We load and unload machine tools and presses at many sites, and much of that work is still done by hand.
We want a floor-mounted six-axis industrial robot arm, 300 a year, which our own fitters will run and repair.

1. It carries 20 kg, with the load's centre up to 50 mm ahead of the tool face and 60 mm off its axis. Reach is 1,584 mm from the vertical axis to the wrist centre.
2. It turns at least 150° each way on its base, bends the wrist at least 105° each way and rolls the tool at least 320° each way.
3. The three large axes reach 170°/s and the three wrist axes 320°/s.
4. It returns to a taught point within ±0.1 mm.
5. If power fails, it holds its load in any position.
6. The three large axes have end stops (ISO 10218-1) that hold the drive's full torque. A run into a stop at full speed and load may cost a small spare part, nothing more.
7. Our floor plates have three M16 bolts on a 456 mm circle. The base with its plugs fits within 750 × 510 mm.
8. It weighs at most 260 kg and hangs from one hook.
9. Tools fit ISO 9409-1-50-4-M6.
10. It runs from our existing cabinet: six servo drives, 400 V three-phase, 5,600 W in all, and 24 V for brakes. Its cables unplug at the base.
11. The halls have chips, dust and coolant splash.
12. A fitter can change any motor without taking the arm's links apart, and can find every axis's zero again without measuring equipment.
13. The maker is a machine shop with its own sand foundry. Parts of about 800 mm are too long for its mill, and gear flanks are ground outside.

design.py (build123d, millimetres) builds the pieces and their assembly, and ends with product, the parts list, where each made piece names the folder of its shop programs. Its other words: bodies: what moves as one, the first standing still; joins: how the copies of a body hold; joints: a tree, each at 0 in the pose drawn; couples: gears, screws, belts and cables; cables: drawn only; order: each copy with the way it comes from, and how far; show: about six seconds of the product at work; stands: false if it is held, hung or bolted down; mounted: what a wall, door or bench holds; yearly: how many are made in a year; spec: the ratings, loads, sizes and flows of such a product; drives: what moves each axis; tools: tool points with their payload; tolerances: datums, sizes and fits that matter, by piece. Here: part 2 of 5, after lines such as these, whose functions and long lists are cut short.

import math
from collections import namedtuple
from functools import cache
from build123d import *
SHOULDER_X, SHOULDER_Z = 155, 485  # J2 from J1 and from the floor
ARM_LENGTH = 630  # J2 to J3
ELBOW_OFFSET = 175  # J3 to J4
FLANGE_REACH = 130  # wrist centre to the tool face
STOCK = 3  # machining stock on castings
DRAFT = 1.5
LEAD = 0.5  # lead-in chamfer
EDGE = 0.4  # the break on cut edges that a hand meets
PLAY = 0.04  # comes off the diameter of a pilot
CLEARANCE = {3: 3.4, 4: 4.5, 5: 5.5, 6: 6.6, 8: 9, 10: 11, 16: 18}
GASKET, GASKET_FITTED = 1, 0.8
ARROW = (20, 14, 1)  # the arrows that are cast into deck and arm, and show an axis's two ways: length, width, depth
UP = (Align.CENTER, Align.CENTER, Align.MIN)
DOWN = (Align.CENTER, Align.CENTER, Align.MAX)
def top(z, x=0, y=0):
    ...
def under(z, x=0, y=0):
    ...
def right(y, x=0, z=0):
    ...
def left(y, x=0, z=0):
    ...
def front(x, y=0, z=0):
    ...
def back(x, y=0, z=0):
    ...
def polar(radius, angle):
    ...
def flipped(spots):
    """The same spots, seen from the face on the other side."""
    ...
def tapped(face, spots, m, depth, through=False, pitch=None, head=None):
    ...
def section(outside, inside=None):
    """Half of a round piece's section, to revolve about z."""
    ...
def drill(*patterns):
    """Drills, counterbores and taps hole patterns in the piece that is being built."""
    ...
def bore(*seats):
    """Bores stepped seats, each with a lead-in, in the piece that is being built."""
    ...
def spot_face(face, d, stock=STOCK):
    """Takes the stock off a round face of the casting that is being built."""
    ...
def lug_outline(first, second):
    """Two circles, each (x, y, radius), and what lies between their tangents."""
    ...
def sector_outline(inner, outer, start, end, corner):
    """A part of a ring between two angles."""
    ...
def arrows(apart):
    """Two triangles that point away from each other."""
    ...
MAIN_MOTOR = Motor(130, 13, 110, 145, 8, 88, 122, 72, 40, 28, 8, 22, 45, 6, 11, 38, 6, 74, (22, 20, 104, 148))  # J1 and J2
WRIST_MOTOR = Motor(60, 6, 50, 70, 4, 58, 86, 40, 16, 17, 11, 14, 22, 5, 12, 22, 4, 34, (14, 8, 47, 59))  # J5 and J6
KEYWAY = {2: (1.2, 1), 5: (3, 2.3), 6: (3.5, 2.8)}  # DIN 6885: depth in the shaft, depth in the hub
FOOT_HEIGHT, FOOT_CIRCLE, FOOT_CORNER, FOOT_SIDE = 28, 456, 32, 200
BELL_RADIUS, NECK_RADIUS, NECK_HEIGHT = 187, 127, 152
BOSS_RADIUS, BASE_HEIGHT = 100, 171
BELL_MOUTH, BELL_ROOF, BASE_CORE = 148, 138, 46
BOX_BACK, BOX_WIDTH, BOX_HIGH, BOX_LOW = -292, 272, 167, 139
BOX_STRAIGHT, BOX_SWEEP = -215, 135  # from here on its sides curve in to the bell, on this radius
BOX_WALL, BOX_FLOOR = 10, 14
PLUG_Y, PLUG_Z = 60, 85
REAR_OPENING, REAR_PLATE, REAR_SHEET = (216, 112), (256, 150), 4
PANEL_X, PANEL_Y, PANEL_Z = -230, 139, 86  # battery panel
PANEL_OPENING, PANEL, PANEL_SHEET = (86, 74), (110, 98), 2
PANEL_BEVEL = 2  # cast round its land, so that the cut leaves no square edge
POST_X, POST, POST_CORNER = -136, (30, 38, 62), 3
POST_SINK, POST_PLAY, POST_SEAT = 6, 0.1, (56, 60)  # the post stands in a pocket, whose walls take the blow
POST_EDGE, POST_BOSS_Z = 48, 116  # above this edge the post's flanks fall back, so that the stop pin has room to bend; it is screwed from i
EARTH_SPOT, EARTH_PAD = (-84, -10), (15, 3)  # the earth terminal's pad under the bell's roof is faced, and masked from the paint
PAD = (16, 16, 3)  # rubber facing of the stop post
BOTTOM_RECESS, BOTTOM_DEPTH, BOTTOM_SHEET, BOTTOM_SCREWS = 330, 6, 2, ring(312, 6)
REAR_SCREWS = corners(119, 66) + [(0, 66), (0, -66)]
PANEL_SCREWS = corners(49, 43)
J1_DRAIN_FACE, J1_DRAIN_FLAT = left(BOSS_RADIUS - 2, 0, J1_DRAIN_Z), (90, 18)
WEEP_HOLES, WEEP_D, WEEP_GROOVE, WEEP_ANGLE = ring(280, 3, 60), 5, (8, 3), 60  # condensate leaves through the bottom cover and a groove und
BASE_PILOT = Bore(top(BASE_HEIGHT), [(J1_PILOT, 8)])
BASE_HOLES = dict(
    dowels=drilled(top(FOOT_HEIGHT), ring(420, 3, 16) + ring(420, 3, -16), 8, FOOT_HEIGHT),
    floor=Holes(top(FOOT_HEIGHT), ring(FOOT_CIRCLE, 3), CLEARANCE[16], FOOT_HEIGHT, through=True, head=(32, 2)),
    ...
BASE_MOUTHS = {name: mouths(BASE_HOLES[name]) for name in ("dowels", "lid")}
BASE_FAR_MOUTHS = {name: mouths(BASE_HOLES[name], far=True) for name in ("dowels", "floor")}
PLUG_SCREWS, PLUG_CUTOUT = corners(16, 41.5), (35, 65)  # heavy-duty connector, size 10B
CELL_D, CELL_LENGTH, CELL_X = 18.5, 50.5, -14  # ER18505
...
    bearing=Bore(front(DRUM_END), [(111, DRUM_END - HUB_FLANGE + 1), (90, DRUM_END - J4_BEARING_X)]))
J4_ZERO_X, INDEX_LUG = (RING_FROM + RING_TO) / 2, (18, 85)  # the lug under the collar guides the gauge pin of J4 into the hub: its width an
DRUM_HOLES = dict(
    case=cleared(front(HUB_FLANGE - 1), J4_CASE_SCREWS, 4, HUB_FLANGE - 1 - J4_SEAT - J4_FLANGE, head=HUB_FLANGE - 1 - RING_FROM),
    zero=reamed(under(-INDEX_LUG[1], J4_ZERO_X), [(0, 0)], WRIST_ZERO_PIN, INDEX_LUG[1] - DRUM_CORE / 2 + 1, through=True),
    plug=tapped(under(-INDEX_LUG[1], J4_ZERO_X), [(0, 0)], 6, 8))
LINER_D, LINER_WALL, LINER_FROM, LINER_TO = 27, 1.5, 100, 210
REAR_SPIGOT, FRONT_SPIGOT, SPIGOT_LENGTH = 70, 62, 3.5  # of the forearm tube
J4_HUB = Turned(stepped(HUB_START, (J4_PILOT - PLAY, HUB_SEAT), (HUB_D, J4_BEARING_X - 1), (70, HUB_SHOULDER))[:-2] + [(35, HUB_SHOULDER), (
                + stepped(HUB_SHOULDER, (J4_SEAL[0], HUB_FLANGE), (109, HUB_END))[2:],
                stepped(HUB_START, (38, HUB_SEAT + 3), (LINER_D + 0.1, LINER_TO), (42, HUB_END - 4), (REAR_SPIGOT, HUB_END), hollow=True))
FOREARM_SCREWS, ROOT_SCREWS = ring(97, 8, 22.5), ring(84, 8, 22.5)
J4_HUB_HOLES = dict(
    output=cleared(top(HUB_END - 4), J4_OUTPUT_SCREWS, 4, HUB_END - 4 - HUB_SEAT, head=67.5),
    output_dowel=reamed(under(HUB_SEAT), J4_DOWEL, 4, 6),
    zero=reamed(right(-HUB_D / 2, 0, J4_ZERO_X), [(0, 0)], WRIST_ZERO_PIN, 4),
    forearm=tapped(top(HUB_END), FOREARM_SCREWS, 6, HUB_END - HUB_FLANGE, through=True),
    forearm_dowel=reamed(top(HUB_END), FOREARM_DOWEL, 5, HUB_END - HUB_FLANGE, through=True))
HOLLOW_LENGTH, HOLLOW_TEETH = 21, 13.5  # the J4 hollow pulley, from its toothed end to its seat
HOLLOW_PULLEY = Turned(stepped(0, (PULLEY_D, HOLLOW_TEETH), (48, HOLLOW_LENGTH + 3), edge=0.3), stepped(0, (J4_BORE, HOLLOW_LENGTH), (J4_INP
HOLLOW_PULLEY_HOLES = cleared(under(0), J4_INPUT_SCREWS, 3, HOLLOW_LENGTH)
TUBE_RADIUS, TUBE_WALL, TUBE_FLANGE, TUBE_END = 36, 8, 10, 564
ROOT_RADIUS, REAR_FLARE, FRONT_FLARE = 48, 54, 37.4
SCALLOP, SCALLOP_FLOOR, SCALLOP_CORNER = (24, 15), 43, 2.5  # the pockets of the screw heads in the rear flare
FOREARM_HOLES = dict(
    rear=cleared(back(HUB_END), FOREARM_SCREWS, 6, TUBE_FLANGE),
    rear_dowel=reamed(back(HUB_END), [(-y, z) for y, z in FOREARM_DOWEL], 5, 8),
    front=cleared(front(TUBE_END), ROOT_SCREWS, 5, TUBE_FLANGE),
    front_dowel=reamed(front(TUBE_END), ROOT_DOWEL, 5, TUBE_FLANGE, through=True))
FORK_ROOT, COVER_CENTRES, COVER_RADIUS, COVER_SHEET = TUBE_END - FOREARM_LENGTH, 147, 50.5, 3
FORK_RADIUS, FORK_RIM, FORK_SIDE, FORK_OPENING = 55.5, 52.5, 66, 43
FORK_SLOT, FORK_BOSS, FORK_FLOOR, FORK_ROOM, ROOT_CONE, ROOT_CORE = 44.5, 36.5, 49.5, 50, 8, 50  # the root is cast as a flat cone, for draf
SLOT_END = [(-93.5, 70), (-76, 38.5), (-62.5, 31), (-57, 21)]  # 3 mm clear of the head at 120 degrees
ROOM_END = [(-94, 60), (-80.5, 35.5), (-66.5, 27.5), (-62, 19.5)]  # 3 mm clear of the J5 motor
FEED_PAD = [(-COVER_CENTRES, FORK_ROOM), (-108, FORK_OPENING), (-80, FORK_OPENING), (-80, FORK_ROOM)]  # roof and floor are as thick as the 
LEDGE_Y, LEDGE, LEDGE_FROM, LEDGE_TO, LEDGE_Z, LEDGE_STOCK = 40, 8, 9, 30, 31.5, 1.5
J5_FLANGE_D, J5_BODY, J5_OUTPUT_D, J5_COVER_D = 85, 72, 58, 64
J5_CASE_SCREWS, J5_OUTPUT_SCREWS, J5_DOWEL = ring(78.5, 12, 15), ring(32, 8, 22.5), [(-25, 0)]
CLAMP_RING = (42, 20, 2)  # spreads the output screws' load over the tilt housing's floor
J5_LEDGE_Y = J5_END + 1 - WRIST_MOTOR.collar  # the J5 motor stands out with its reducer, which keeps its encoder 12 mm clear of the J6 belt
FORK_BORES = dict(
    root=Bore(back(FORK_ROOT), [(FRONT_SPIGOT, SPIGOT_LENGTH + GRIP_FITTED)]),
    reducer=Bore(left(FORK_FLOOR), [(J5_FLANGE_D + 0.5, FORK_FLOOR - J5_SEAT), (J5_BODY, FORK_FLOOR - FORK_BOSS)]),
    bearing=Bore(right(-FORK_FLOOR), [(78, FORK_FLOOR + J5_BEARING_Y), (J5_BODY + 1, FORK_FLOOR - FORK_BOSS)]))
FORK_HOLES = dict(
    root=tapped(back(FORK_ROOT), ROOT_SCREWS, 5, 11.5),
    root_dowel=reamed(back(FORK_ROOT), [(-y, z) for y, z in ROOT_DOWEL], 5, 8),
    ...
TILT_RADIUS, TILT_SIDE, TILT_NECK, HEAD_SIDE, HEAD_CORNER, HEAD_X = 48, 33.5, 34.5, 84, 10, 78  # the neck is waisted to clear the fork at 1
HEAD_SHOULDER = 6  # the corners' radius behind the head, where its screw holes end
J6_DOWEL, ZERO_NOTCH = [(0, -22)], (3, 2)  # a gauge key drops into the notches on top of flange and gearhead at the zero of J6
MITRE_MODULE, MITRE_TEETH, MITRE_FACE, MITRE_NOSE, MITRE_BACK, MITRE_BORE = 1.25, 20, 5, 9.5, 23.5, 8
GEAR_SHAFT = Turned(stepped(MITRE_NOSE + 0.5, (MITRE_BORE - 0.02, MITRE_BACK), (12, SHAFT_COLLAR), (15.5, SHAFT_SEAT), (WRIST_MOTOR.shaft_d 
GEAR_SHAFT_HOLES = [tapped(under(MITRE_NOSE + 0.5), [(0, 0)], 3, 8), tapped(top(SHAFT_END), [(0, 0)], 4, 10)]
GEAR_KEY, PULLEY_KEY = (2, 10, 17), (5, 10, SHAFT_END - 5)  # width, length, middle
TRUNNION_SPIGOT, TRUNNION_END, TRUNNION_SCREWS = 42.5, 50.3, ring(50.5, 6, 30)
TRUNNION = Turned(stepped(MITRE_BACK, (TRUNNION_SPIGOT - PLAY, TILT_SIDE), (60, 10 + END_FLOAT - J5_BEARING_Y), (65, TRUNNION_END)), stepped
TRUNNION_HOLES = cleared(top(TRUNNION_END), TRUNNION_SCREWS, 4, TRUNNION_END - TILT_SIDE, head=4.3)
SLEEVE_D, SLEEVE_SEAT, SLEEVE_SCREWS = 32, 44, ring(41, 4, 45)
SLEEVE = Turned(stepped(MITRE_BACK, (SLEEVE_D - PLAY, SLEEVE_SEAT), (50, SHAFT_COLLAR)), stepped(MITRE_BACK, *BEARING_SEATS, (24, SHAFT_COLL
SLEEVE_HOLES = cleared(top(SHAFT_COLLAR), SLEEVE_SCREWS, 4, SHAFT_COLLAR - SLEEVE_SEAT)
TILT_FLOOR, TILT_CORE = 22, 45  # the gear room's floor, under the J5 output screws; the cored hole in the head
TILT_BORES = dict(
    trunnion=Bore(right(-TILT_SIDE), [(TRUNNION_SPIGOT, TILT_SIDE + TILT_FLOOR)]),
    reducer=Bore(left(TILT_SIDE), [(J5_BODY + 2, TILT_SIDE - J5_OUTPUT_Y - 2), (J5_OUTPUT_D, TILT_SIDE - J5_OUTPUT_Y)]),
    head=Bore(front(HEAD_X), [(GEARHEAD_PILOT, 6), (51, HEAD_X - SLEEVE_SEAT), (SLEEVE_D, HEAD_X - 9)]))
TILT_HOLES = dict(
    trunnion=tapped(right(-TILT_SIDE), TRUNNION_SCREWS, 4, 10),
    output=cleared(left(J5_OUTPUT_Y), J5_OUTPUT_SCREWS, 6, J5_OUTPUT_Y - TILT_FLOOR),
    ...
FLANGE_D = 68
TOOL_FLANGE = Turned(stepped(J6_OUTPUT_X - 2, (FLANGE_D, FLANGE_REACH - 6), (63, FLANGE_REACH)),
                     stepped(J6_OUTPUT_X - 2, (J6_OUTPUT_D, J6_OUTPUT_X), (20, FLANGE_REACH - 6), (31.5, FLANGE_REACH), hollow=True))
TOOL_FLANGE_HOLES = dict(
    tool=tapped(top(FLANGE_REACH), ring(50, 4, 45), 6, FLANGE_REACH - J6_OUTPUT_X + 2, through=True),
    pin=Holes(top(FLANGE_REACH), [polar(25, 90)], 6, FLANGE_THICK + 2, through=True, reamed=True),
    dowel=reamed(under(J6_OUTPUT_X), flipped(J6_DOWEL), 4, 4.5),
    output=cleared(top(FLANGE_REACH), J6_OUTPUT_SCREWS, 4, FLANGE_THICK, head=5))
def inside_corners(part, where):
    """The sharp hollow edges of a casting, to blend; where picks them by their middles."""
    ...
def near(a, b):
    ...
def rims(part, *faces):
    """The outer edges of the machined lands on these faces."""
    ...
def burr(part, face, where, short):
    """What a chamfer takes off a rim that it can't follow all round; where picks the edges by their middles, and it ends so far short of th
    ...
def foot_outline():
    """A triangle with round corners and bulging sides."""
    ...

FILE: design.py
def rear_box(wall, floor):
    """The box behind the bell, with its swept top; with a wall, the room inside it."""
    rear = BOX_BACK + (1.6 * wall or -STOCK)
    with BuildPart() as box:
        with BuildSketch(top(floor)):
            with BuildLine():
                half = BOX_WIDTH / 2 - wall
                x, y = polar(BOX_SWEEP - wall, 15)
                x, y = x + BOX_STRAIGHT, y + BOX_WIDTH / 2 - BOX_SWEEP
                Polyline((BOX_STRAIGHT, half), (BOX_BACK - 20, half), (BOX_BACK - 20, -half), (BOX_STRAIGHT, -half))
                TangentArc((BOX_STRAIGHT, -half), (x, -y), tangent=(1, 0))
                Line((x, -y), (x, y))
                TangentArc((BOX_STRAIGHT, half), (x, y), tangent=(1, 0))
            make_face()
        extrude(amount=BOX_HIGH + 10, taper=1)
        with BuildSketch(right(0)):
            with BuildLine():
                Polyline((-60, BOX_LOW - wall), (-60, floor), (rear, floor), (rear, BOX_HIGH - wall), (-258, BOX_HIGH - wall))
                TangentArc((-258, BOX_HIGH - wall), (-200, (BOX_HIGH + BOX_LOW) / 2 - wall), tangent=(1, 0))
                TangentArc((-142, BOX_LOW - wall), (-200, (BOX_HIGH + BOX_LOW) / 2 - wall), tangent=(-1, 0))
                Line((-142, BOX_LOW - wall), (-60, BOX_LOW - wall))
            make_face()
        extrude(amount=BOX_WIDTH, both=True, mode=Mode.INTERSECT)
        fillet([e for e in box.edges() if e.center().Z > BOX_LOW - wall - 1 and abs(e.center().Y) > 10], 4)
    return box.part


@cache
def base_body():
    with BuildPart() as foot:
        extrude(top(-STOCK) * foot_outline(), FOOT_HEIGHT + STOCK, taper=2)
        fillet(foot.edges().group_by(Axis.Z)[-1], 5)
    with BuildPart() as body:
        with BuildSketch(Plane.XZ) as bell:
            with BuildLine():
                Polyline((BELL_RADIUS - 3, 35), (BELL_RADIUS, 20), (0, 20), (0, BASE_HEIGHT + STOCK), (BOSS_RADIUS - 1, BASE_HEIGHT + STOCK),
                         (BOSS_RADIUS, NECK_HEIGHT), (NECK_RADIUS, NECK_HEIGHT), (NECK_RADIUS + 1.5, 102))
                TangentArc((NECK_RADIUS + 1.5, 102), (BELL_RADIUS - 3, 35), tangent=(1.5, 102 - NECK_HEIGHT))
            make_face()
            fillet([v for v in bell.vertices() if v.Y in (NECK_HEIGHT, 35)], 5)
        revolve(axis=Axis.Z)
        add(rear_box(0, -STOCK))
        add(foot.part)
        with BuildSketch(top(BOX_LOW - 25, POST_X + 7)):  # seat of the stop post
            RectangleRounded(*POST_SEAT, 6)
        extrude(amount=NECK_HEIGHT + STOCK - BOX_LOW + 25, taper=3)
        with BuildSketch(left(PANEL_Y + STOCK, PANEL_X, PANEL_Z)):  # frame of the battery panel
            RectangleRounded(PANEL[0] + 2, PANEL[1] + 2, 6)
            offset(amount=PANEL_BEVEL)
        extrude(amount=-14 - STOCK)
        chamfer(rims(body.part, left(PANEL_Y + STOCK)), STOCK + PANEL_BEVEL)
        fillet(inside_corners(body.part, lambda m: near(m.Z, FOOT_HEIGHT) or FOOT_HEIGHT < m.Z < BOX_LOW + 1 and m.X > -160 and abs(m.Y) > POST[1]), 5)
    return body.part


@cache
def base_room():
    with BuildPart() as room:
        with BuildSketch(Plane.XZ) as bell:
            with BuildLine():
                Polyline((BELL_MOUTH, 28), (BELL_MOUTH, -STOCK), (0, -STOCK), (0, BASE_HEIGHT + STOCK), (BASE_CORE / 2, BASE_HEIGHT + STOCK), (BASE_CORE / 2, BELL_ROOF), (110, BELL_ROOF), (111, 98))
                TangentArc((111, 98), (BELL_MOUTH, 28), tangent=(1, 98 - BELL_ROOF))
            make_face()
            fillet([v for v in bell.vertices() if v.Y == BELL_ROOF], 6)
        revolve(axis=Axis.Z)
        add(rear_box(BOX_WALL, BOX_FLOOR))
        with BuildSketch(back(BOX_BACK - STOCK, 0, PLUG_Z)):
            RectangleRounded(*REAR_OPENING, 12)
        with BuildSketch(left(PANEL_Y + STOCK, PANEL_X, PANEL_Z)):
            RectangleRounded(*PANEL_OPENING, 6)
        extrude(amount=-30 - STOCK)
        with BuildSketch(top(POST_BOSS_Z, POST_X)):  # boss of the post's screws
            SlotOverall(POST[1] + 4, 22, rotation=90)
        extrude(amount=BOX_LOW - POST_BOSS_Z, taper=-10, mode=Mode.SUBTRACT)
        with Locations(under(BELL_ROOF).location * Pos(*EARTH_SPOT)):
            Cone(EARTH_PAD[0] / 2 + 0.5, EARTH_PAD[0] / 2, EARTH_PAD[1] + STOCK, align=UP, mode=Mode.SUBTRACT)
    return room.part


def post_outline(play=0):
    return frame_outline((POST[0] + play, POST[1] + play), corner=POST_CORNER + play / 2)


def make_base():
    with BuildPart() as base:
        add(base_body())
        add(base_room(), mode=Mode.SUBTRACT)
        split(bisect_by=Plane.XY, keep=Keep.TOP)
        spot_face(top(BASE_HEIGHT), 2 * BOSS_RADIUS)
        with Locations((POST_X + 7, 0, NECK_HEIGHT)):
            Box(*POST_SEAT, STOCK, align=UP, mode=Mode.SUBTRACT)
        extrude(top(NECK_HEIGHT, POST_X) * post_outline(POST_PLAY), -POST_SINK, mode=Mode.SUBTRACT)
        split(bisect_by=front(BOX_BACK), keep=Keep.TOP)
        with Locations(left(PANEL_Y, PANEL_X, PANEL_Z)):
            Box(PANEL[0] + 4, PANEL[1] + 4, STOCK, align=UP, mode=Mode.SUBTRACT)
        with Locations(J1_DRAIN_FACE.location * Pos(0, -1)):
            Box(J1_DRAIN_FLAT[0], J1_DRAIN_FLAT[1] + 2, 10, align=UP, mode=Mode.SUBTRACT)
        with Locations(Pos(*polar(FOOT_SIDE, WEEP_ANGLE)) * Rot(0, 0, WEEP_ANGLE)):
            Box(100, *WEEP_GROOVE, align=UP, mode=Mode.SUBTRACT)
        spot_face(under(BOTTOM_DEPTH), BOTTOM_RECESS, BOTTOM_DEPTH)
        chamfer(rims(base.part, under(0), back(BOX_BACK), top(BASE_HEIGHT)), EDGE)
        add(burr(base.part, top(NECK_HEIGHT), lambda m: m.X < -NECK_RADIUS, 8), mode=Mode.SUBTRACT)
        bore(BASE_PILOT)
        drill(*BASE_HOLES.values(), *BASE_MOUTHS.values(), *BASE_FAR_MOUTHS.values())
        drain = BASE_HOLES["drain_way"]
        with Locations(drain.face.offset(-drain.depth)):  # the drill's point
            Cone(0, drain.d / 2, 0.3 * drain.d, align=DOWN, mode=Mode.SUBTRACT)
    return base.part


def shoulder_point(angle, radius=SHOULDER_RADIUS):
    return Vector(SHOULDER_X, SHOULDER_Z) + polar(radius, angle)


def stop_outline(play=0):
    """The J2 stop block, about the axis; with play, its pocket."""
    half = STOP_SPAN / 2 + math.degrees(play / 2 / STOP_RADIUS)
    return sector_outline(STOP_RADIUS - (STOP_WIDTH + play) / 2, STOP_RADIUS + (STOP_WIDTH + play) / 2, -half, half, STOP_CORNER)


@cache
def turret_body():
    chin = shoulder_point(-22, SHOULDER_RADIUS - 0.5)
    slope = (chin - Vector(NOSE_X, DECK_PARTING)).normalized()
    with BuildSketch() as plan:  # round over the reducer, narrowing to the nose
        Circle(DECK_RADIUS)
        cheek = polar(DECK_RADIUS, 72)
        Polygon((cheek[0], -cheek[1]), (NOSE_X + 4, WEB_Y - 3), (NOSE_X + 4, -WEB_Y + 3), cheek, align=None)
    with BuildPart() as deck:
        extrude(under(DECK_PARTING) * plan.sketch, DECK_PARTING - DECK_BOTTOM + STOCK, taper=1)
        with BuildSketch(right(0)):
            with BuildLine():
                TangentArc((NOSE_X, DECK_PARTING), (NOSE_HEEL - 12, DECK_BOTTOM - STOCK), tangent=-slope)
                Polyline((NOSE_HEEL - 12, DECK_BOTTOM - STOCK), (-200, DECK_BOTTOM - STOCK), (-200, chin.Y), chin, (NOSE_X, DECK_PARTING))
            make_face()
        extrude(amount=200, both=True, mode=Mode.INTERSECT)
        fillet([e for e in deck.edges() if e.center().X > NOSE_HEEL and DECK_BOTTOM < e.center().Z < DECK_PARTING - 10 and abs(e.center().Y) > 20], 5)
        with BuildSketch(top(DECK_PARTING)):
            add(plan.sketch)
            split(bisect_by=front(NOSE_X - 6), keep=Keep.BOTTOM)
        extrude(amount=DECK_TOP - DECK_PARTING, taper=25)
    with BuildPart() as column:  # front wall and rib, open to the left
        with BuildSketch(right(WEB_Y)):
            Polygon((112, DECK_PARTING), (NOSE_X, DECK_PARTING), chin, (112, chin.Y), align=None)
        extrude(amount=2 * WEB_Y)
        fillet(column.edges().group_by(Axis.Y)[0].sort_by(Axis.X)[-1], 5)
        with BuildSketch(front(0)):
            Polygon((WEB_Y, DECK_PARTING), (-WEB_Y, DECK_PARTING), (J2_MOTOR_Y - 4, 392), (J2_MOTOR_Y - 4, SHOULDER_Z), (WEB_Y, SHOULDER_Z), align=None)
        extrude(amount=300, mode=Mode.INTERSECT)
        with BuildSketch(right(WEB_Y + COLUMN_WALL)) as pocket:
            Polygon((126, DECK_TOP), (NOSE_X - 15, DECK_TOP), Vector(NOSE_X - 15, DECK_TOP) + slope * 85, (126, 385), align=None)
            fillet(pocket.vertices(), 6)
        extrude(amount=2 * WEB_Y, mode=Mode.SUBTRACT)
    with BuildPart() as boss:
        with Locations(right(WEB_Y, SHOULDER_X, SHOULDER_Z)):
            Cylinder(SHOULDER_RADIUS, J2_MOTOR_Y - 2 - WEB_Y, align=DOWN)
        fillet(boss.edges().filter_by(GeomType.CIRCLE).sort_by(Axis.Y)[-1], 12)
    with BuildPart() as relief:
        extrude(right(0, 0, DECK_ARROWS_Z) * arrows(DECK_ARROWS_APART), 2 * DECK_RADIUS)
        with Locations((0, 0, DECK_BOTTOM)):
            Cylinder(DECK_RADIUS - 2 * ARROW[2], DECK_TOP - DECK_BOTTOM, align=UP, mode=Mode.SUBTRACT)
    with BuildPart() as body:
        with BuildSketch(right(WEB_Y)):  # the side web
            Polygon((-68, DECK_PARTING), (150, DECK_PARTING), (150, 510), (52, 510), align=None)
        extrude(amount=-WEB)
        fillet(body.edges().group_by(Axis.X)[0], 4)
        extrude(right(WEB_Y) * lug_outline((*EAR, EAR_RADIUS), (EAR[0] + 4, EAR[1] - 45, 34)), -18)  # guides the gauge pin
        add([column.part, boss.part])
        with BuildSketch(right(WEB_Y, SHOULDER_X, SHOULDER_Z)):  # seats of the J2 reducer and its stop block
            Circle(J2_REDUCER.flange_d / 2 + 3)
            with Locations(Pos(*polar(STOP_RADIUS - 5, STOP_ANGLE)) * Rot(0, 0, STOP_ANGLE)):
                RectangleRounded(STOP_WIDTH + 18, 58, 6)
        extrude(amount=WEB_Y - J2_SEAT + STOCK)
        with Locations(left(J2_MOTOR_Y + STOCK, SHOULDER_X, SHOULDER_Z)):  # seat of the J2 motor
            Cylinder(86, 8, align=DOWN)
        add(deck.part)
        with BuildSketch(top(DECK_PARTING, *J1_MOTOR_AT)):  # pad of the J1 motor
            RectangleRounded(MOTOR_PAD, MOTOR_PAD, MOTOR_PAD_CORNER, rotation=J1_MOTOR_ANGLE)
        extrude(amount=MOTOR_PAD_TOP + STOCK - DECK_PARTING, taper=DRAFT)
        fillet(inside_corners(body.part, lambda m: near(m.Y, WEB_Y) and near(m.Z, DECK_TOP)), 5)
        fillet(inside_corners(body.part, lambda m: near(m.Y, J2_MOTOR_Y - 2) and m.Z > 400), 2)
        fillet(inside_corners(body.part, lambda m: near(m.Y, WEB_Y) and m.Z > MOTOR_PAD_TOP), 2.5)
        fillet(inside_corners(body.part, lambda m: near(m.Y, WEB_Y + WEB) and m.X > 0), 5)
        fillet(inside_corners(body.part, lambda m: near(m.Y, WEB_Y + COLUMN_WALL)), 4)
        fillet(inside_corners(body.part, lambda m: m.Z > 600), 3)
        with Locations((0, 0, DECK_PARTING)):  # boss of the harness bung
            Cylinder(BUNG_BOSS / 2, BUNG_Z + BUNG_HEIGHT - DECK_PARTING, align=UP)
        add(relief.part, mode=Mode.SUBTRACT)
    return body.part


@cache
def turret_gear_room():
    with BuildPart() as room:
        with BuildSketch(top(DECK_BOTTOM + 16)) as chamber:
            Circle(GEAR_ROOM)
            with Locations(J1_MOTOR_AT):
                Circle(TURRET_CORES[1] / 2)
            for x, y in PORTS:
                with Locations((0.85 * x, 0.85 * y)):
                    SlotOverall(44, 20, rotation=math.degrees(math.atan2(y, x)))
        extrude(amount=GEAR_ROOF - DECK_BOTTOM - 16)
        with Locations((0, 0, DECK_BOTTOM - STOCK)):
            Cylinder(J1_SPIGOT / 2 - STOCK, 16 + STOCK, align=UP)
            Cylinder(TURRET_CORES[0] / 2, MOTOR_PAD_TOP - DECK_BOTTOM + 2 * STOCK, align=UP)
        with BuildSketch(top(BUNG_Z)):  # seat of the bung
            Circle(BUNG_BORE / 2)
            with Locations(BUNG_KEY):
                Circle(BUNG_KEY_D / 2)
        extrude(amount=MOTOR_PAD_TOP + STOCK - BUNG_Z)
        with Locations((*J1_MOTOR_AT, GEAR_ROOF)):
            Cylinder(TURRET_CORES[1] / 2, MOTOR_PAD_TOP + STOCK - GEAR_ROOF, align=UP)
    return room.part


@cache
def turret_side_rooms():
    with BuildPart() as room:
        with Locations(right(J2_ROOM_Y, SHOULDER_X, SHOULDER_Z)):
            Cylinder(J2_REDUCER.spigot_d / 2 - STOCK, J2_ROOM_Y - J2_SEAT + STOCK, align=UP)
            Cylinder(TURRET_CORES[2] / 2, J2_MOTOR_Y + STOCK - J2_ROOM_Y, align=DOWN)
        with Locations(right(WEB_Y, HARNESS_X, HARNESS_Z)):
            Cylinder(HARNESS_HOLE / 2, WEB, align=DOWN)
    return room.part


@cache
def turret_nose_room():
    """Cores out the nose from the column's pocket."""
    rear, floor, roof = NOSE_ROOM
    with BuildPart() as room:
        with BuildSketch(right(0)) as side:
            Polygon((rear, floor), (NOSE_HEEL + 6, floor), (NOSE_X - 22, roof), (rear, roof), align=None)
            fillet(side.vertices(), 6)
        extrude(amount=DECK_RADIUS, both=True)
        with BuildSketch(top(floor)):
            Polygon((rear, -76), (NOSE_X, WEB_Y + 12), (NOSE_X, -WEB_Y - 12), (rear, 76), align=None)
        extrude(amount=roof - floor, mode=Mode.INTERSECT)
        with BuildSketch(top(DECK_TOP, SHOULDER_X - 5, 9)):
            RectangleRounded(36, 60, 8)
        extrude(amount=roof - 6 - DECK_TOP)
    return room.part


def make_turret():
    with BuildPart() as turret:
        add(turret_body())
        add([turret_gear_room(), turret_side_rooms(), turret_nose_room()], mode=Mode.SUBTRACT)
        split(bisect_by=top(DECK_BOTTOM), keep=Keep.TOP)
        with BuildSketch(top(MOTOR_PAD_TOP, *J1_MOTOR_AT)):
            RectangleRounded(MOTOR_PAD, MOTOR_PAD, MOTOR_PAD_CORNER, rotation=J1_MOTOR_ANGLE)
        extrude(amount=MAIN_MOTOR.flange, mode=Mode.SUBTRACT)
        spot_face(right(J2_SEAT, SHOULDER_X, SHOULDER_Z), 280)
        extrude(J2_STOP * stop_outline(STOP_PLAY), STOP_SINK, dir=J2_STOP.z_dir, mode=Mode.SUBTRACT)
        spot_face(left(J2_MOTOR_Y, SHOULDER_X, SHOULDER_Z), 174)
        with Locations(EYE_SEAT.location * Pos(0, -EYE_D / 2)):
            Box(2 * EYE_D, 2 * EYE_D, STOCK, align=(Align.CENTER, Align.MIN, Align.MIN), mode=Mode.SUBTRACT)
        chamfer(rims(turret.part, right(J2_SEAT), left(J2_MOTOR_Y)), EDGE)
        add(burr(turret.part, under(DECK_BOTTOM), lambda m: m.X < DECK_RADIUS, 1), mode=Mode.SUBTRACT)
        add(burr(turret.part, top(MOTOR_PAD_TOP), lambda m: m.X < J1_MOTOR_AT[0] or m.Y > J1_MOTOR_AT[1], 1), mode=Mode.SUBTRACT)
        bore(*TURRET_BORES.values())
        drill(*TURRET_HOLES.values(), *TURRET_MOUTHS.values(), *TURRET_FAR_MOUTHS.values())
    return turret.part


def arm_outline(inset=0):
    """Two hubs, and a hollow arc that touches both on each side."""
    def heights(r):
        return [math.sqrt((r + hub) ** 2 - (r + WAIST) ** 2) for hub in (HUB_RADIUS, TOP_RADIUS)]

    low, high = 500, 5000
    for _ in range(60):
        radius = (low + high) / 2
        low, high = (radius, high) if sum(heights(radius)) < ARM_LENGTH else (low, radius)
    centre, elbow = Vector(radius + WAIST, heights(radius)[0]), Vector(0, ARM_LENGTH)
    a, b = centre.normalized() * (HUB_RADIUS - inset), elbow + (centre - elbow).normalized() * (TOP_RADIUS - inset)
    with BuildSketch() as outline:
        with BuildLine():
            ThreePointArc((-a.X, a.Y), (0, inset - HUB_RADIUS), a)
            ThreePointArc(a, (WAIST - inset, centre.Y), b)
            ThreePointArc(b, (0, ARM_LENGTH + TOP_RADIUS - inset), (-b.X, b.Y))
            ThreePointArc((-b.X, b.Y), (inset - WAIST, centre.Y), (-a.X, a.Y))
        make_face()
    return outline.sketch


def arm_beam(inset):
    """The arm's waisted beam; with an inset, the room inside it."""
    outline = right(ARM_PARTING) * arm_outline(inset)
    with BuildPart() as beam:
        extrude(outline, ARM_PARTING - ARM_FACE - inset, taper=FACE_TAPER)
        extrude(-outline.face(), ARM_BACK - ARM_PARTING - inset, taper=BACK_TAPER)
        rims = beam.faces().sort_by(Axis.Y)
        fillet(rims[0].edges() + rims[-1].edges(), ARM_EDGE - inset / 2)
    return beam.part


@cache
def arm_body():
    with BuildSketch() as ear:
        Polygon(*LUG_EAR, align=None)
        fillet(ear.vertices(), 9)
    with BuildPart() as body:
        add(arm_beam(0))
        for z, unit in ((0, J2_REDUCER), (ARM_LENGTH, J3_REDUCER)):  # seats of the reducers' outputs
            with Locations(left(ARM_BACK - 2, 0, z)):
                Cone(unit.carrier_d / 2 + 2, unit.carrier_d / 2 + 1, OUTPUT_Y + STOCK - ARM_BACK + 2, align=UP)
        extrude(right(ARM_PARTING) * ear.sketch, 4, taper=20)
        extrude(-(right(ARM_PARTING) * ear.sketch).face(), ARM_BACK - 3 - ARM_PARTING, taper=2)
        extrude(left(ARM_FACE, 0, ARM_ARROWS_Z) * arrows(ARM_ARROWS_APART), ARROW[2], taper=20, mode=Mode.SUBTRACT)
        for lug in LUGS:
            foot = left(ARM_BACK - 8) * lug_outline(*[(*centre, LUG_D / 2 + 0.7) for centre in flipped(lug)])
            extrude(foot, LUG_END - ARM_BACK + 8, dir=(0, 1, 0), taper=DRAFT)
        fillet(inside_corners(body.part, lambda m: abs(m.Y - ARM_BACK) < 0.6 and (near(m.Z, 0) or m.Z > ARM_LENGTH - 60)), 3)
        fillet(inside_corners(body.part, lambda m: m.Y > ARM_BACK - 3.5 and any(math.dist((m.X, m.Z), centre) < LUG_D / 2 + 4 for lug in LUGS for centre in lug)), 2)
    return body.part


@cache
def arm_room():
    with BuildPart() as room:
        add(arm_beam(ARM_WALL))
        with Locations((0, ARM_PARTING, (LOWER_HOLDER_Z + UPPER_HOLDER_Z) / 2)):
            Box(200, 200, UPPER_HOLDER_Z - LOWER_HOLDER_Z - 70, mode=Mode.INTERSECT)
        for pocket in (SHOULDER_POCKET, ELBOW_POCKET):
            with BuildPart() as mouth:
                extrude(right(ARM_FLOOR) * lug_outline(*pocket), ARM_FLOOR - ARM_FACE)
                fillet(mouth.faces().sort_by(Axis.Y)[-1].edges(), 2.5)
    return room.part


def make_upper_arm():
    with BuildPart() as arm:
        add(arm_body())
        add(arm_room(), mode=Mode.SUBTRACT)
        spot_face(left(OUTPUT_Y), J2_REDUCER.carrier_d + 6)
        spot_face(left(OUTPUT_Y, 0, ARM_LENGTH), J3_REDUCER.carrier_d + 6)
        bore(*ARM_BORES)
        drill(*ARM_HOLES.values())
    return arm.part


def both_ways(outline, half, taper=DRAFT):
    """A side outline, drawn out to both sides of y = 0 with draft."""
    with BuildPart() as part:
        extrude(right(0) * outline, half, taper=taper)
        extrude(-(right(0) * outline).face(), half, taper=taper)
    return part.part


def block_outline(rear, ahead, bottom, roof):
    with BuildSketch() as outline:
        Polygon((rear, bottom), (ahead, bottom), (ahead, roof), (rear, roof), align=None)
    return outline.sketch

@cache
def elbow_body():
    nape, throat = polar(ELBOW_RADIUS, 112), polar(ELBOW_RADIUS, -18)
    with BuildPart() as neck:
        with BuildSketch(right(0)):
            with BuildLine():
                ThreePointArc(nape, (-ELBOW_RADIUS, 0), throat)
                Polyline(throat, (NECK_FRONT, 28), (NECK_FRONT, 140), (BLOCK_BACK - 6, 140))
                TangentArc(nape, (BLOCK_BACK - 6, 140), tangent=polar(1, 22))
            make_face()
        extrude(amount=ELBOW_SIDE - 1, taper=DRAFT)
        fillet([e for e in neck.faces().sort_by(Axis.Y)[0].edges() if e.center().Z < 139], 5)
        with BuildSketch(right(1 - ELBOW_SIDE)):  # the web that sweeps up the back
            with BuildLine():
                ThreePointArc((-12, 92), (28, 142), (BLOCK_BACK, 196))
                Polyline((BLOCK_BACK, 196), (70, 196), (70, 92), (-12, 92))
            make_face()
        extrude(amount=-8.5)
    with BuildPart() as block:
        add(both_ways(block_outline(BLOCK_BACK - STOCK - 1, BLOCK_FRONT, BLOCK_BOTTOM, BLOCK_TOP), ELBOW_SIDE))
        fillet([e for e in block.edges() if abs(e.center().Y) > 50 and e.center().Z > BLOCK_TOP - 5], 17)
        fillet([e for e in block.edges() if e.center().X > BLOCK_FRONT - 3 and abs(e.center().Y) > 1 and e.center().Z > BLOCK_BOTTOM + 5], 4)
    with BuildPart() as hump:  # over the J4 motor's pulley
        add(both_ways(block_outline(BLOCK_FRONT - 20, 141, ELBOW_OFFSET, BLOCK_TOP - 2), 44))
        fillet([e for e in hump.edges() if abs(e.center().Y) > 30 and e.center().Z > BLOCK_TOP - 7], 22)
        fillet([e for e in hump.edges() if e.center().X > 138 and abs(e.center().Y) > 1 and e.center().Z > ELBOW_OFFSET + 5], 4)
    with BuildSketch() as gusset:
        with BuildLine():
            ThreePointArc((NECK_FRONT - 1, 10), (124, 52), (158, 80))
            Polyline((158, 80), (150, 125), (90, 125), (90, 10), (NECK_FRONT - 1, 10))
        make_face()
        fillet(gusset.vertices().sort_by(Axis.X)[-1], 5)
    with BuildPart() as rib:
        add(both_ways(gusset.sketch, 14, 3))
        fillet([e for e in rib.edges() if abs(e.center().Y) > 13 and e.center().X > NECK_FRONT and e.center().Z < 120], 3)
    with BuildPart() as body:
        add([neck.part, block.part, hump.part, rib.part])
        extrude(right(0) * lug_outline((*J3_ZERO, 11), (0.75 * J3_ZERO[0], 0.75 * J3_ZERO[1], 24)), J3_ZERO_LUG, taper=DRAFT)  # guides the gauge pin
        with Locations(front(BLOCK_FRONT - 12, 0, ELBOW_OFFSET)):
            Cylinder(BARREL_RADIUS, J4_SEAT + STOCK - BLOCK_FRONT + 12, align=UP)
        with BuildSketch(left(0, 0, 0)):  # haunch under the block
            Polygon((BLOCK_BACK, -72), (BLOCK_BACK, -140), (NECK_FRONT - 2, -140), (NECK_FRONT - 2, -72), align=None)
        with BuildSketch(left(ELBOW_SIDE - 3)):
            Polygon((BLOCK_BACK + 2, -134), (BLOCK_BACK + 2, -140), (NECK_FRONT - 4, -140), (NECK_FRONT - 4, -134), align=None)
        loft()
        with Locations(left(0)):  # seat of the J3 motor
            Cone(ELBOW_SEAT / 2, ELBOW_SEAT / 2 - 1, J3_MOTOR_Y + STOCK, align=UP)
        with BuildSketch(right(3 - ELBOW_SIDE)):  # seats of the J3 reducer and its stop block
            Circle(J3_REDUCER.flange_d / 2 + 2)
            Polygon((0, 0), polar(SECTOR[1] - 5, 21), polar(SECTOR[1] + 2, 43), polar(SECTOR[1] + 2, SECTOR_TO), align=None)
        extrude(amount=3 - ELBOW_SIDE - J3_SEAT + STOCK, taper=3)
        with BuildSketch(right(3 - ELBOW_SIDE, *BRACKET_SEAT)):  # seat of the conduit bracket
            RectangleRounded(44, 46, 5)
        extrude(amount=3 - ELBOW_SIDE - BRACKET_Y + STOCK, taper=3)
        fillet(inside_corners(body.part, lambda m: near(m.Y, 0) and near(m.Z, 0)), 2)
        fillet(inside_corners(body.part, lambda m: near(m.Y, 1 - ELBOW_SIDE) and m.Z < 100), 2)
        fillet(inside_corners(body.part, lambda m: m.X > BLOCK_FRONT and m.Z > 200), 3)
        fillet(inside_corners(body.part, lambda m: near(m.Y, 0) and 30 < m.Z < 130), 4)
    return body.part


def motor_pocket(grow=0):
    width, bottom, roof = MOTOR_POCKET
    with BuildSketch() as outline:
        with Locations((0, (bottom + roof) / 2)):
            RectangleRounded(width + 2 * grow, roof - bottom + 2 * grow, 11 + grow)
    return outline.sketch


def cover_land():
    """The face that the rear cover lies on; it keeps clear of the web."""
    wide, web, low, shoulder, high = LAND
    with BuildSketch() as outline:
        Polygon((-wide, low), (web, low), (web, shoulder), (wide, shoulder), (wide, high), (-wide, high), align=None)
        fillet([v for v in outline.vertices() if v.Y == low], 10)
    return outline.sketch


@cache
def elbow_rooms():
    with BuildPart() as room:
        extrude(back(J4_PLATE_X - 2) * motor_pocket(), J4_PLATE_X - 2 - BLOCK_BACK + STOCK + 1)
        with BuildSketch(front(J4_PLATE_X - 2, 0, ELBOW_OFFSET + J4_CENTRES / 2 + 1)):  # the belt's room
            SlotCenterToCenter(J4_CENTRES + 2, 58, rotation=90)
        extrude(amount=30)
        with Locations(front(J4_PLATE_X + 28, 0, ELBOW_OFFSET)):
            Cylinder(J4_BODY / 2 - STOCK, J4_SEAT + STOCK - J4_PLATE_X - 28, align=UP)
        with Locations(right(J3_ROOM_Y)):
            Cylinder((J3_REDUCER.spigot_d - STOCK) / 2, J3_ROOM_Y - J3_SEAT + STOCK, align=UP)
            Cylinder(ELBOW_CORE / 2, J3_MOTOR_Y + STOCK - J3_ROOM_Y, align=DOWN)
    return room.part


def make_elbow_housing():
    with BuildPart() as elbow:
        add(elbow_body())
        add(elbow_rooms(), mode=Mode.SUBTRACT)
        spot_face(right(J3_SEAT), 220)
        spot_face(right(BRACKET_Y, *BRACKET_SEAT), 66)
        spot_face(left(J3_MOTOR_Y), ELBOW_SEAT + 1)
        spot_face(front(J4_SEAT, 0, ELBOW_OFFSET), 2 * BARREL_RADIUS + 2)
        extrude(back(BLOCK_BACK) * cover_land(), 20, mode=Mode.SUBTRACT)
        extrude(back(J4_PLATE_X) * motor_pocket(-0.5), 2, mode=Mode.SUBTRACT)
        chamfer(rims(elbow.part, right(J3_SEAT), right(BRACKET_Y), left(J3_MOTOR_Y), front(J4_SEAT)), EDGE)
        add(burr(elbow.part, back(BLOCK_BACK), lambda m: m.Z > LAND[3] + 1 or near(m.Y, ELBOW_SIDE), 5), mode=Mode.SUBTRACT)
        bore(*ELBOW_BORES.values())
        drill(*ELBOW_HOLES.values())
    return elbow.part


@cache
def drum_body():
    middle = (RING_FROM + RING_TO) / 2
    with BuildSketch() as collar:  # with the index lug at its bottom
        Circle(RING_RADIUS)
        with Locations((0, -INDEX_LUG[1])):
            RectangleRounded(INDEX_LUG[0], 28, 3, align=(Align.CENTER, Align.MIN))
    with BuildPart() as body:
        extrude(front(middle) * collar.sketch, RING_TO - middle, taper=3)
        extrude(back(middle) * collar.sketch, middle - RING_FROM, taper=3)
        with Locations(back(RING_FROM)):
            Cone(BARREL_RADIUS + 0.8, BARREL_RADIUS, RING_FROM - J4_SEAT + STOCK, align=UP)
        with Locations(front(RING_TO)):
            Cone(DRUM_RADIUS + 1.1, DRUM_RADIUS, DRUM_END + STOCK - RING_TO, align=UP)
        fillet(inside_corners(body.part, lambda m: near(m.X, RING_FROM) or near(m.X, RING_TO)), 2)
    return body.part


@cache
def drum_room():
    with BuildPart() as room:
        with Locations(front(J4_SEAT - STOCK)):
            Cylinder(DRUM_CORE / 2, DRUM_END - J4_SEAT + 2 * STOCK, align=UP)
    return room.part


def make_j4_bearing_housing():
    with BuildPart() as drum:
        add(drum_body())
        add(drum_room(), mode=Mode.SUBTRACT)
        spot_face(DRUM_BORES["unit"].face, 2 * RING_RADIUS, STOCK + 1)
        spot_face(DRUM_BORES["bearing"].face, 2 * RING_RADIUS)
        bore(*DRUM_BORES.values())
        drill(*DRUM_HOLES.values())
    return drum.part


@cache
def forearm_body():
    rear, ahead = HUB_END + TUBE_FLANGE, TUBE_END - TUBE_FLANGE
    first, last = HUB_END - SPIGOT_LENGTH - 2, TUBE_END + SPIGOT_LENGTH + 2
    with BuildPart() as body:
        with BuildSketch():
            with BuildLine():
                Polyline((rear + 5, REAR_FLARE), (rear + 2, DRUM_RADIUS), (HUB_END - 1.5, DRUM_RADIUS), (HUB_END - 4, REAR_SPIGOT / 2 + 2), (first, REAR_SPIGOT / 2 + 2), (first - 1, 0),
                         (last + 1, 0), (last, FRONT_SPIGOT / 2 + 2), (TUBE_END + 3, FRONT_SPIGOT / 2 + 2), (TUBE_END + 2, ROOT_RADIUS), (ahead - 2, ROOT_RADIUS), (ahead - 3, FRONT_FLARE))
                TangentArc((ahead - 12, TUBE_RADIUS), (ahead - 3, FRONT_FLARE), tangent=(1, 0))
                Line((ahead - 12, TUBE_RADIUS), (rear + 42, TUBE_RADIUS))
                TangentArc((rear + 42, TUBE_RADIUS), (rear + 5, REAR_FLARE), tangent=(-1, 0))
            make_face()
        revolve(axis=Axis.X)
    return body.part


@cache
def forearm_room():
    with BuildPart() as room:
        with Locations(front(HUB_END - 8)):
            Cylinder(TUBE_RADIUS - TUBE_WALL, TUBE_END - HUB_END + 16, align=UP)
    return room.part


def scallop_outline():
    with BuildSketch() as outline:
        RectangleRounded(*SCALLOP, SCALLOP_CORNER, align=(Align.MIN, Align.CENTER))
    return outline.sketch


def make_forearm_tube():
    with BuildPart() as tube:
        add(forearm_body())
        add(forearm_room(), mode=Mode.SUBTRACT)
        for face, spigot in ((back(HUB_END), REAR_SPIGOT), (front(TUBE_END), FRONT_SPIGOT)):
            r = (spigot - PLAY) / 2
            with BuildPart(mode=Mode.PRIVATE) as stock:  # pilot and flange face
                revolve(section([(r, 0), (70, 0), (70, 10), (0, 10)], [(r, SPIGOT_LENGTH - LEAD), (r - LEAD, SPIGOT_LENGTH), (0, SPIGOT_LENGTH)]), Axis.Z)
            with Locations(face):
                add(stock.part, mode=Mode.SUBTRACT)
        with BuildSketch(back(TUBE_END - TUBE_FLANGE)):  # seat of the front screws' heads
            Circle(70)
            Circle(FRONT_FLARE, mode=Mode.SUBTRACT)
        extrude(amount=6, mode=Mode.SUBTRACT)
        chamfer(rims(tube.part, back(HUB_END), back(TUBE_END - TUBE_FLANGE), front(TUBE_END)), EDGE)
        for y, z in FOREARM_SCREWS:
            outward = Vector(0, y, z).normalized()
            floor = Plane(outward * SCALLOP_FLOOR + (HUB_END + TUBE_FLANGE, 0, 0), (1, 0, 0), outward)
            extrude(floor * scallop_outline(), DRUM_RADIUS, mode=Mode.SUBTRACT)
        drill(*FOREARM_HOLES.values())
    return tube.part


def oval(radius):
    """The wrist's long round outline, with one end about the wrist centre."""
    with BuildSketch() as outline:
        with Locations((-COVER_CENTRES / 2, 0)):
            SlotCenterToCenter(COVER_CENTRES, 2 * radius)
    return outline.sketch


@cache
def fork_body():
    shoulder = FORK_SLOT + 3
    narrower = FORK_RADIUS - shoulder * math.tan(math.radians(1))
    with BuildPart() as body:
        add(both_ways(oval(FORK_RADIUS), shoulder, 1))
        for face in (left(shoulder), right(-shoulder)):
            extrude(face * oval(narrower), FORK_SIDE + STOCK - shoulder, taper=math.degrees(math.atan2(narrower - FORK_RIM, FORK_SIDE - shoulder)))
        with BuildSketch():  # the root flares into the body
            with BuildLine():
                Polyline((-150, FORK_RADIUS - 1.5), (-150, 0), (FORK_ROOT - ROOT_CONE, 0), (FORK_ROOT - STOCK / 2, ROOT_RADIUS), (FORK_ROOT + 12, ROOT_RADIUS))
                TangentArc((FORK_ROOT + 12, ROOT_RADIUS), (-170, FORK_RADIUS - 1.5), tangent=(1, 0))
                Line((-170, FORK_RADIUS - 1.5), (-150, FORK_RADIUS - 1.5))
            make_face()
        revolve(axis=Axis.X)
    return body.part


@cache
def fork_slot():
    """The gap that the tilt housing swings in; its end leans back to let the head reach 120 degrees."""
    with BuildPart() as slot:
        with BuildSketch(right(0)) as side:
            Polygon((70, 70), *SLOT_END, *flipped(SLOT_END)[::-1], (70, -70), align=None)
            fillet([v for v in side.vertices() if abs(v.Y) < 60], 6)
        extrude(amount=FORK_SLOT, both=True)
        with Locations(left(FORK_BOSS), right(-FORK_BOSS)):
            Cone(51, 52, FORK_SLOT - FORK_BOSS, align=UP, mode=Mode.SUBTRACT)
    return slot.part


def ledge_places():
    """The middles of the four ledges that carry the wrist's motor plates."""
    middle = (LEDGE_FROM + LEDGE_TO) / 2
    return [(left(J5_LEDGE_Y, -J5_CENTRES - middle), side) for side in (1, -1)] + [(right(-LEDGE_Y, -J6_CENTRES + middle), side) for side in (1, -1)]


@cache
def fork_room():
    with BuildPart() as room:
        with BuildSketch(right(0)) as side:  # the motors' room
            add(oval(FORK_ROOM))
            Polygon((70, 60), *ROOM_END, *flipped(ROOM_END)[::-1], (70, -60), align=None, mode=Mode.SUBTRACT)
            for pad in (FEED_PAD, flipped(FEED_PAD)[::-1]):
                Polygon(*pad, align=None, mode=Mode.SUBTRACT)
        extrude(amount=FORK_FLOOR - 2, both=True)
        for face in (left(FORK_FLOOR), right(-FORK_FLOOR)):  # the belts' rooms
            extrude(face * oval(FORK_OPENING), FORK_SIDE + STOCK - FORK_FLOOR)
        extrude(right(0) * (side.sketch_local & oval(FORK_OPENING)), FORK_FLOOR, both=True)
        with Locations(front(FORK_ROOT - ROOT_CONE)):
            Cylinder(ROOT_CORE / 2, 16 + ROOT_CONE, align=UP)
        with Locations(front(FORK_ROOT + 16)):
            Cone(36, 44, 30, align=UP)
        with Locations(left(FORK_BOSS), right(-FORK_BOSS)):
            Cylinder(J5_BODY / 2 - STOCK, FORK_FLOOR - FORK_BOSS, align=UP)
        for face, side in ledge_places():
            with Locations(face.location * Pos(0, side * (LEDGE_Z + 10), LEDGE_STOCK)):
                Box(LEDGE_TO - LEDGE_FROM, 20, LEDGE + LEDGE_STOCK, align=DOWN, mode=Mode.SUBTRACT)
    return room.part


def make_wrist_fork():
    with BuildPart() as fork:
        add(fork_body())
        add([fork_room(), fork_slot()], mode=Mode.SUBTRACT)
        for face in (left(FORK_SIDE), right(-FORK_SIDE)):
            extrude(face * oval(FORK_RADIUS), STOCK, mode=Mode.SUBTRACT)
        spot_face(back(FORK_ROOT), 2 * ROOT_RADIUS + 2, ROOT_CONE)
        for face, side in ledge_places():
            with Locations(face.location * Pos(0, side * (FORK_OPENING - 0.5 - 10))):
                Box(LEDGE_TO - LEDGE_FROM, 20, LEDGE_STOCK, align=UP, mode=Mode.SUBTRACT)
        chamfer(rims(fork.part, left(FORK_SIDE), right(-FORK_SIDE), back(FORK_ROOT)), EDGE)
        bore(*FORK_BORES.values())
        drill(*FORK_HOLES.values())
    return fork.part


def head_section(wide, high, corner):
    """A rounded square whose top and bottom fall away from the parting."""
    fall = wide * math.tan(math.radians(DRAFT))
    with BuildSketch() as outline:
        Polygon((0, high), (-wide, high - fall), (-wide, fall - high), (0, -high), (wide, fall - high), (wide, high - fall), align=None)
        fillet([v for v in outline.vertices() if abs(v.X) > 1], corner)
    return outline.sketch


@cache
def tilt_body():
    half, side = HEAD_SIDE / 2, TILT_SIDE - 1
    rows = [(20, side, TILT_NECK, 14), (54, side, TILT_NECK, 14), (60, side + 2, TILT_NECK, 11), (66, side + 5, TILT_NECK + 3.5, HEAD_SHOULDER), (72, half - 1, half, HEAD_CORNER), (HEAD_X + STOCK, half - 1, half, HEAD_CORNER)]
    with BuildSketch() as barrel:
        Circle(TILT_RADIUS)
    with BuildPart() as body:
        add(both_ways(barrel.sketch, TILT_SIDE + STOCK))
        loft([front(x) * head_section(*sizes) for x, *sizes in rows], ruled=True)
        fillet(inside_corners(body.part, lambda m: m.X < TILT_RADIUS + 2), 2)
    return body.part


@cache
def tilt_room():
    with BuildPart() as room:
        with Locations(right(TILT_FLOOR - STOCK)):
            Cylinder(TRUNNION_SPIGOT / 2 - STOCK, TILT_FLOOR + TILT_SIDE, align=UP)
        with Locations(front(0)):
            Cylinder(SLEEVE_D / 2 - STOCK, HEAD_X + STOCK, align=UP)
        with Locations(front(SLEEVE_SEAT + STOCK)):
            Cylinder(TILT_CORE / 2, HEAD_X - SLEEVE_SEAT, align=UP)
    return room.part


def make_tilt_housing():
    with BuildPart() as tilt:
        add(tilt_body())
        add(tilt_room(), mode=Mode.SUBTRACT)
        for face in (left(TILT_SIDE), right(-TILT_SIDE)):
            spot_face(face, 2 * TILT_RADIUS)
        spot_face(front(HEAD_X), 2 * HEAD_SIDE)
        bore(*TILT_BORES.values())
        drill(*TILT_HOLES.values())
    return tilt.part


# ================================================================ turned and milled pieces
def turned(shape, *patterns):
    with BuildPart() as piece:
        revolve(section(*shape), Axis.Z)
        drill(*patterns)
    return piece.part


def hub_keyway(shaft, key):
    """A DIN 6885 keyway in a hub, toward +x."""
    with BuildSketch() as keyway:
        Rectangle(shaft / 2 + KEYWAY[key][1], key, align=(Align.MIN, Align.CENTER))
    return keyway.sketch


def involute(pressure):
    return math.tan(pressure) - pressure


def tooth_gap(module, teeth, backlash, past=0.3):
    """One flank of the gap between two involute teeth, as (radius, angle from the gap's middle), from the root to past the tip."""
    pitch, pressure = module * teeth / 2, math.radians(20)
    base, root, tip = pitch * math.cos(pressure), pitch - 1.25 * module, pitch + module + past
    half, low = (math.pi * module / 2 + backlash) / (2 * pitch), max(base, root)
    flank = [(r, math.degrees(half - involute(pressure) + involute(math.acos(base / r)))) for r in (low + (tip - low) * (k / 4) ** 1.5 for k in range(5))]
    return ([(root, flank[0][1])] if root < base else []) + flank


def spur_gaps(teeth):
    """All gaps of a spur gear that has a tooth on +x."""
    flank = tooth_gap(MODULE, teeth, BACKLASH)
    with BuildSketch() as gap:
        with BuildLine():
            for side in (1, -1):
                points = [polar(r, side * angle) for r, angle in flank]
                Spline(*points[-5:])
                if len(points) > 5:
                    Line(*points[:2])
            for r, angle in (flank[0], flank[-1]):
                ThreePointArc(polar(r, angle), (r, 0), polar(r, -angle))
        make_face()
    with BuildSketch() as gaps:
        with PolarLocations(0, teeth, 180 / teeth):
            add(gap.sketch)
    return gaps.sketch


def gap_flank():
    """One flank of a pulley's groove on +x: where the round floor ends, where the tip's radius begins, its middle, and its end just outside the rim."""
    floor, tip = Vector(PULLEY_D / 2 - TOOTH_DEPTH + GAP_RADIUS, 0), PULLEY_D / 2 - TIP_RADIUS + 0.02
    along, out = Vector(polar(1, GAP_FLARE)), Vector(polar(1, GAP_FLARE + 90))
    start = floor + out * (GAP_RADIUS + TIP_RADIUS)
    centre = start + along * (math.sqrt(tip**2 - start.dot(out) ** 2) - start.dot(along))
    return floor + out * GAP_RADIUS, *[centre + way.normalized() * TIP_RADIUS for way in (-out, centre.normalized() - out, centre)]


def pulley_gaps():
    upper = [(p.X, p.Y) for p in gap_flank()]
    lower = flipped(upper)
    with BuildSketch() as gap:
        with BuildLine():
            ThreePointArc(upper[0], (PULLEY_D / 2 - TOOTH_DEPTH, 0), lower[0])
            for flank in (upper, lower):
                Line(*flank[:2])
                ThreePointArc(*flank[1:])
            Polyline(upper[-1], (PULLEY_D / 2 + 1, 0), lower[-1])
        make_face()
    with BuildSketch() as gaps:
        with PolarLocations(0, PULLEY_TEETH):
            add(gap.sketch)
    return gaps.sketch


def make_cable_tube():
    return turned(CABLE_TUBE)


def make_stop_pin():
    return turned(STOP_PIN)


def make_centre_gear():
    with BuildPart() as gear:
        revolve(section(*CENTRE_GEAR), Axis.Z)
        extrude(spur_gaps(WHEEL_TEETH), WHEEL_WIDTH, dir=(0, 0, 1), mode=Mode.SUBTRACT)
        drill(CENTRE_GEAR_HOLES)
    return gear.part


def make_pinion():
    with BuildPart() as pinion:
        revolve(section(*PINION), Axis.Z)
        with Locations((0, 0, PINION_KEYWAY)):  # the slotting tool runs out here
            Cylinder(CHIP_ROOM / 2, PINION_BORE - PINION_KEYWAY, align=UP, mode=Mode.SUBTRACT)
        extrude(hub_keyway(MAIN_MOTOR.shaft_d, MAIN_MOTOR.key), PINION_KEYWAY, mode=Mode.SUBTRACT)
        extrude(top(PINION_FROM) * spur_gaps(PINION_TEETH), PINION_TO - PINION_FROM, dir=(0, 0, 1), mode=Mode.SUBTRACT)
    return pinion.part


def make_stop_post():
    with BuildPart() as post:
        extrude(post_outline(), POST[2])
        with BuildSketch(front(0, 0, POST[2])):
            with Locations((POST[1] / 2, 0), (-POST[1] / 2, 0)):
                RegularPolygon(POST[2] - POST_EDGE, 4)
        extrude(amount=POST[0], both=True, mode=Mode.SUBTRACT)
        drill(POST_HOLES)
    return post.part


def make_j2_stop_block():
    with BuildPart() as block:
        extrude(stop_outline(), STOP_HEIGHT, dir=(0, 0, 1))
        drill(STOP_HOLES)
    return block.part


def j3_stop_outline():
    return sector_outline(*SECTOR, SECTOR_FROM, SECTOR_TO, 1)


def make_j3_stop_block():
    with BuildPart() as block:
        extrude(j3_stop_outline(), SECTOR_HEIGHT, dir=(0, 0, 1))
        drill(*SECTOR_HOLES.values())
    return block.part


def make_j4_hub():
    return turned(J4_HUB, *J4_HUB_HOLES.values())


def make_liner():
    with BuildPart() as liner:
        Cylinder(LINER_D / 2, LINER_TO - LINER_FROM, align=UP)
        Hole(LINER_D / 2 - LINER_WALL)
    return liner.part


def make_hollow_pulley():
    with BuildPart() as pulley:
        revolve(section(*HOLLOW_PULLEY), Axis.Z)
        extrude(pulley_gaps(), HOLLOW_TEETH, dir=(0, 0, 1), mode=Mode.SUBTRACT)
        drill(HOLLOW_PULLEY_HOLES)
    return pulley.part


def make_pulley():
    with BuildPart() as pulley:
        revolve(section(*PULLEY), Axis.Z)
        extrude(top(PULLEY_RIM) * pulley_gaps(), PULLEY_LENGTH, dir=(0, 0, 1), mode=Mode.SUBTRACT)
        extrude(hub_keyway(WRIST_MOTOR.shaft_d, WRIST_MOTOR.key), PULLEY_LENGTH, mode=Mode.SUBTRACT)
    return pulley.part


def make_pulley_disc():
    return turned(PULLEY_DISC, DISC_HOLE)


def make_trunnion():
    return turned(TRUNNION, TRUNNION_HOLES)


def make_bearing_sleeve():
    return turned(SLEEVE, SLEEVE_HOLES)


def key_floor(shaft, key, middle):
    """The floor of a keyway on the +x side of a shaft; its own x runs along the shaft."""
    return Plane((shaft / 2 - KEYWAY[key][0], 0, middle), (0, 0, 1), (1, 0, 0))


def make_gear_shaft():
    with BuildPart() as shaft:
        revolve(section(*GEAR_SHAFT), Axis.Z)
        with BuildSketch(key_floor(MITRE_BORE, GEAR_KEY[0], GEAR_KEY[2])):
            SlotOverall(GEAR_KEY[1], GEAR_KEY[0])
        with BuildSketch(key_floor(WRIST_MOTOR.shaft_d, PULLEY_KEY[0], PULLEY_KEY[2] + 2)):  # open at the shaft's end
            SlotOverall(PULLEY_KEY[1] + 4, PULLEY_KEY[0])
        extrude(amount=4, mode=Mode.SUBTRACT)
        drill(*GEAR_SHAFT_HOLES)
    return shaft.part


def zero_notch(d):
    """The outline of a notch for the gauge key, in a rim of diameter d, toward +y."""
    width, depth = ZERO_NOTCH
    with BuildSketch() as notch:
        with Locations((0, d / 2)):
            SlotOverall(2 * depth, width, rotation=90)
    return notch.sketch


def make_tool_flange():
    with BuildPart() as flange:
        revolve(section(*TOOL_FLANGE), Axis.Z)
        extrude(zero_notch(FLANGE_D), FLANGE_REACH, mode=Mode.SUBTRACT)
        drill(*TOOL_FLANGE_HOLES.values())
    return flange.part


# ================================================================ sheet pieces
def holed(outline, thickness, spots=(), d=0):
    """A flat piece with a pattern of round holes."""
    with BuildPart() as sheet:
        extrude(outline, thickness, dir=(0, 0, 1))
        if spots:
            with Locations(*spots):
                Hole(d / 2)
    return sheet.part


def frame_outline(outer, opening=None, corner=4, inner_corner=6):
    with BuildSketch() as outline:
        RectangleRounded(*outer, corner)
        if opening:
            RectangleRounded(*opening, inner_corner, mode=Mode.SUBTRACT)
    return outline.sketch


def make_connector_plate():
    with BuildPart() as plate:
        add(holed(frame_outline(REAR_PLATE), REAR_SHEET, REAR_SCREWS, CLEARANCE[5]))
        with BuildSketch():
            with Locations((PLUG_Y, 0), (-PLUG_Y, 0)):
                RectangleRounded(*PLUG_CUTOUT, 1.5)
        extrude(amount=REAR_SHEET, mode=Mode.SUBTRACT)
        drill(PLUG_HOLES, BASE_BRACKET_HOLES)
    return plate.part


def make_connector_gasket():
    return holed(frame_outline(REAR_PLATE, REAR_OPENING, inner_corner=12), GASKET, REAR_SCREWS, CLEARANCE[5])


STRAP_SPOTS = [(CELL_X + x, y) for x, y in STRAP_POSTS]
BOARD_SPOTS = [(BOARD_X + x, y) for x, y in BOARD_POSTS]


def make_battery_panel():
    with BuildPart() as panel:
        add(holed(frame_outline(PANEL), PANEL_SHEET, PANEL_SCREWS, CLEARANCE[5]))
        with Locations(*STRAP_SPOTS, *BOARD_SPOTS):
            Hole(STANDOFF_D / 2)
    return panel.part


def make_panel_gasket():
    return holed(frame_outline(PANEL, PANEL_OPENING), GASKET, PANEL_SCREWS, CLEARANCE[5])

def make_battery_strap():
    """Lies across both cells; a tab at each end keeps them from sliding."""
    (width, depth, room), sheet = STRAP_TABS, STRAP[2]
    with BuildPart() as strap:
        add(holed(frame_outline(STRAP[:2]), sheet, STRAP_POSTS, CLEARANCE[3]))
        with BuildSketch(right(0)) as side:
            with Locations((0, sheet)):
                RectangleRounded(room + 2 * sheet, 4 * depth, sheet + 1.5, align=(Align.CENTER, Align.MAX))
            RectangleRounded(room, 4 * depth, 1.5, align=(Align.CENTER, Align.MAX), mode=Mode.SUBTRACT)
            Rectangle(2 * room, 2 * depth, mode=Mode.INTERSECT)
        extrude(amount=width / 2, both=True)
    return strap.part


def make_battery_foam():
    return holed(frame_outline(FOAM[:2], corner=2), FOAM[2])


def make_battery_board():
    return holed(frame_outline(BOARD[:2], corner=2), BOARD[2], BOARD_POSTS, BOARD_HOLE)


def make_bottom_cover():
    with BuildSketch() as outline:
        Circle(BOTTOM_RECESS / 2 - 1)
        with Locations(*WEEP_HOLES):
            Circle(WEEP_D / 2, mode=Mode.SUBTRACT)
    return holed(outline.sketch, BOTTOM_SHEET, BOTTOM_SCREWS, CLEARANCE[5])


def make_stop_pad():
    return holed(frame_outline(PAD[:2], corner=2), PAD[2])


def make_j2_buffer():
    return holed(frame_outline(BUFFER, corner=2), J2_BUFFER)


def make_j3_buffer():
    return holed(frame_outline(BUFFER, corner=2), J3_BUFFER)


def make_clamp_ring():
    outer, inner, sheet = CLAMP_RING
    with BuildSketch() as outline:
        Circle(outer / 2)
        Circle(inner / 2, mode=Mode.SUBTRACT)
    return holed(outline.sketch, sheet, J5_OUTPUT_SCREWS, CLEARANCE[6])


def make_arm_plate():
    return holed(frame_outline(PLATE[:2], corner=12), PLATE[2], PLATE_SCREWS, CLEARANCE[5])


def motor_holes(sheet):
    return tapped(top(sheet), motor_screws(WRIST_MOTOR), WRIST_MOTOR.screw, sheet, through=True)
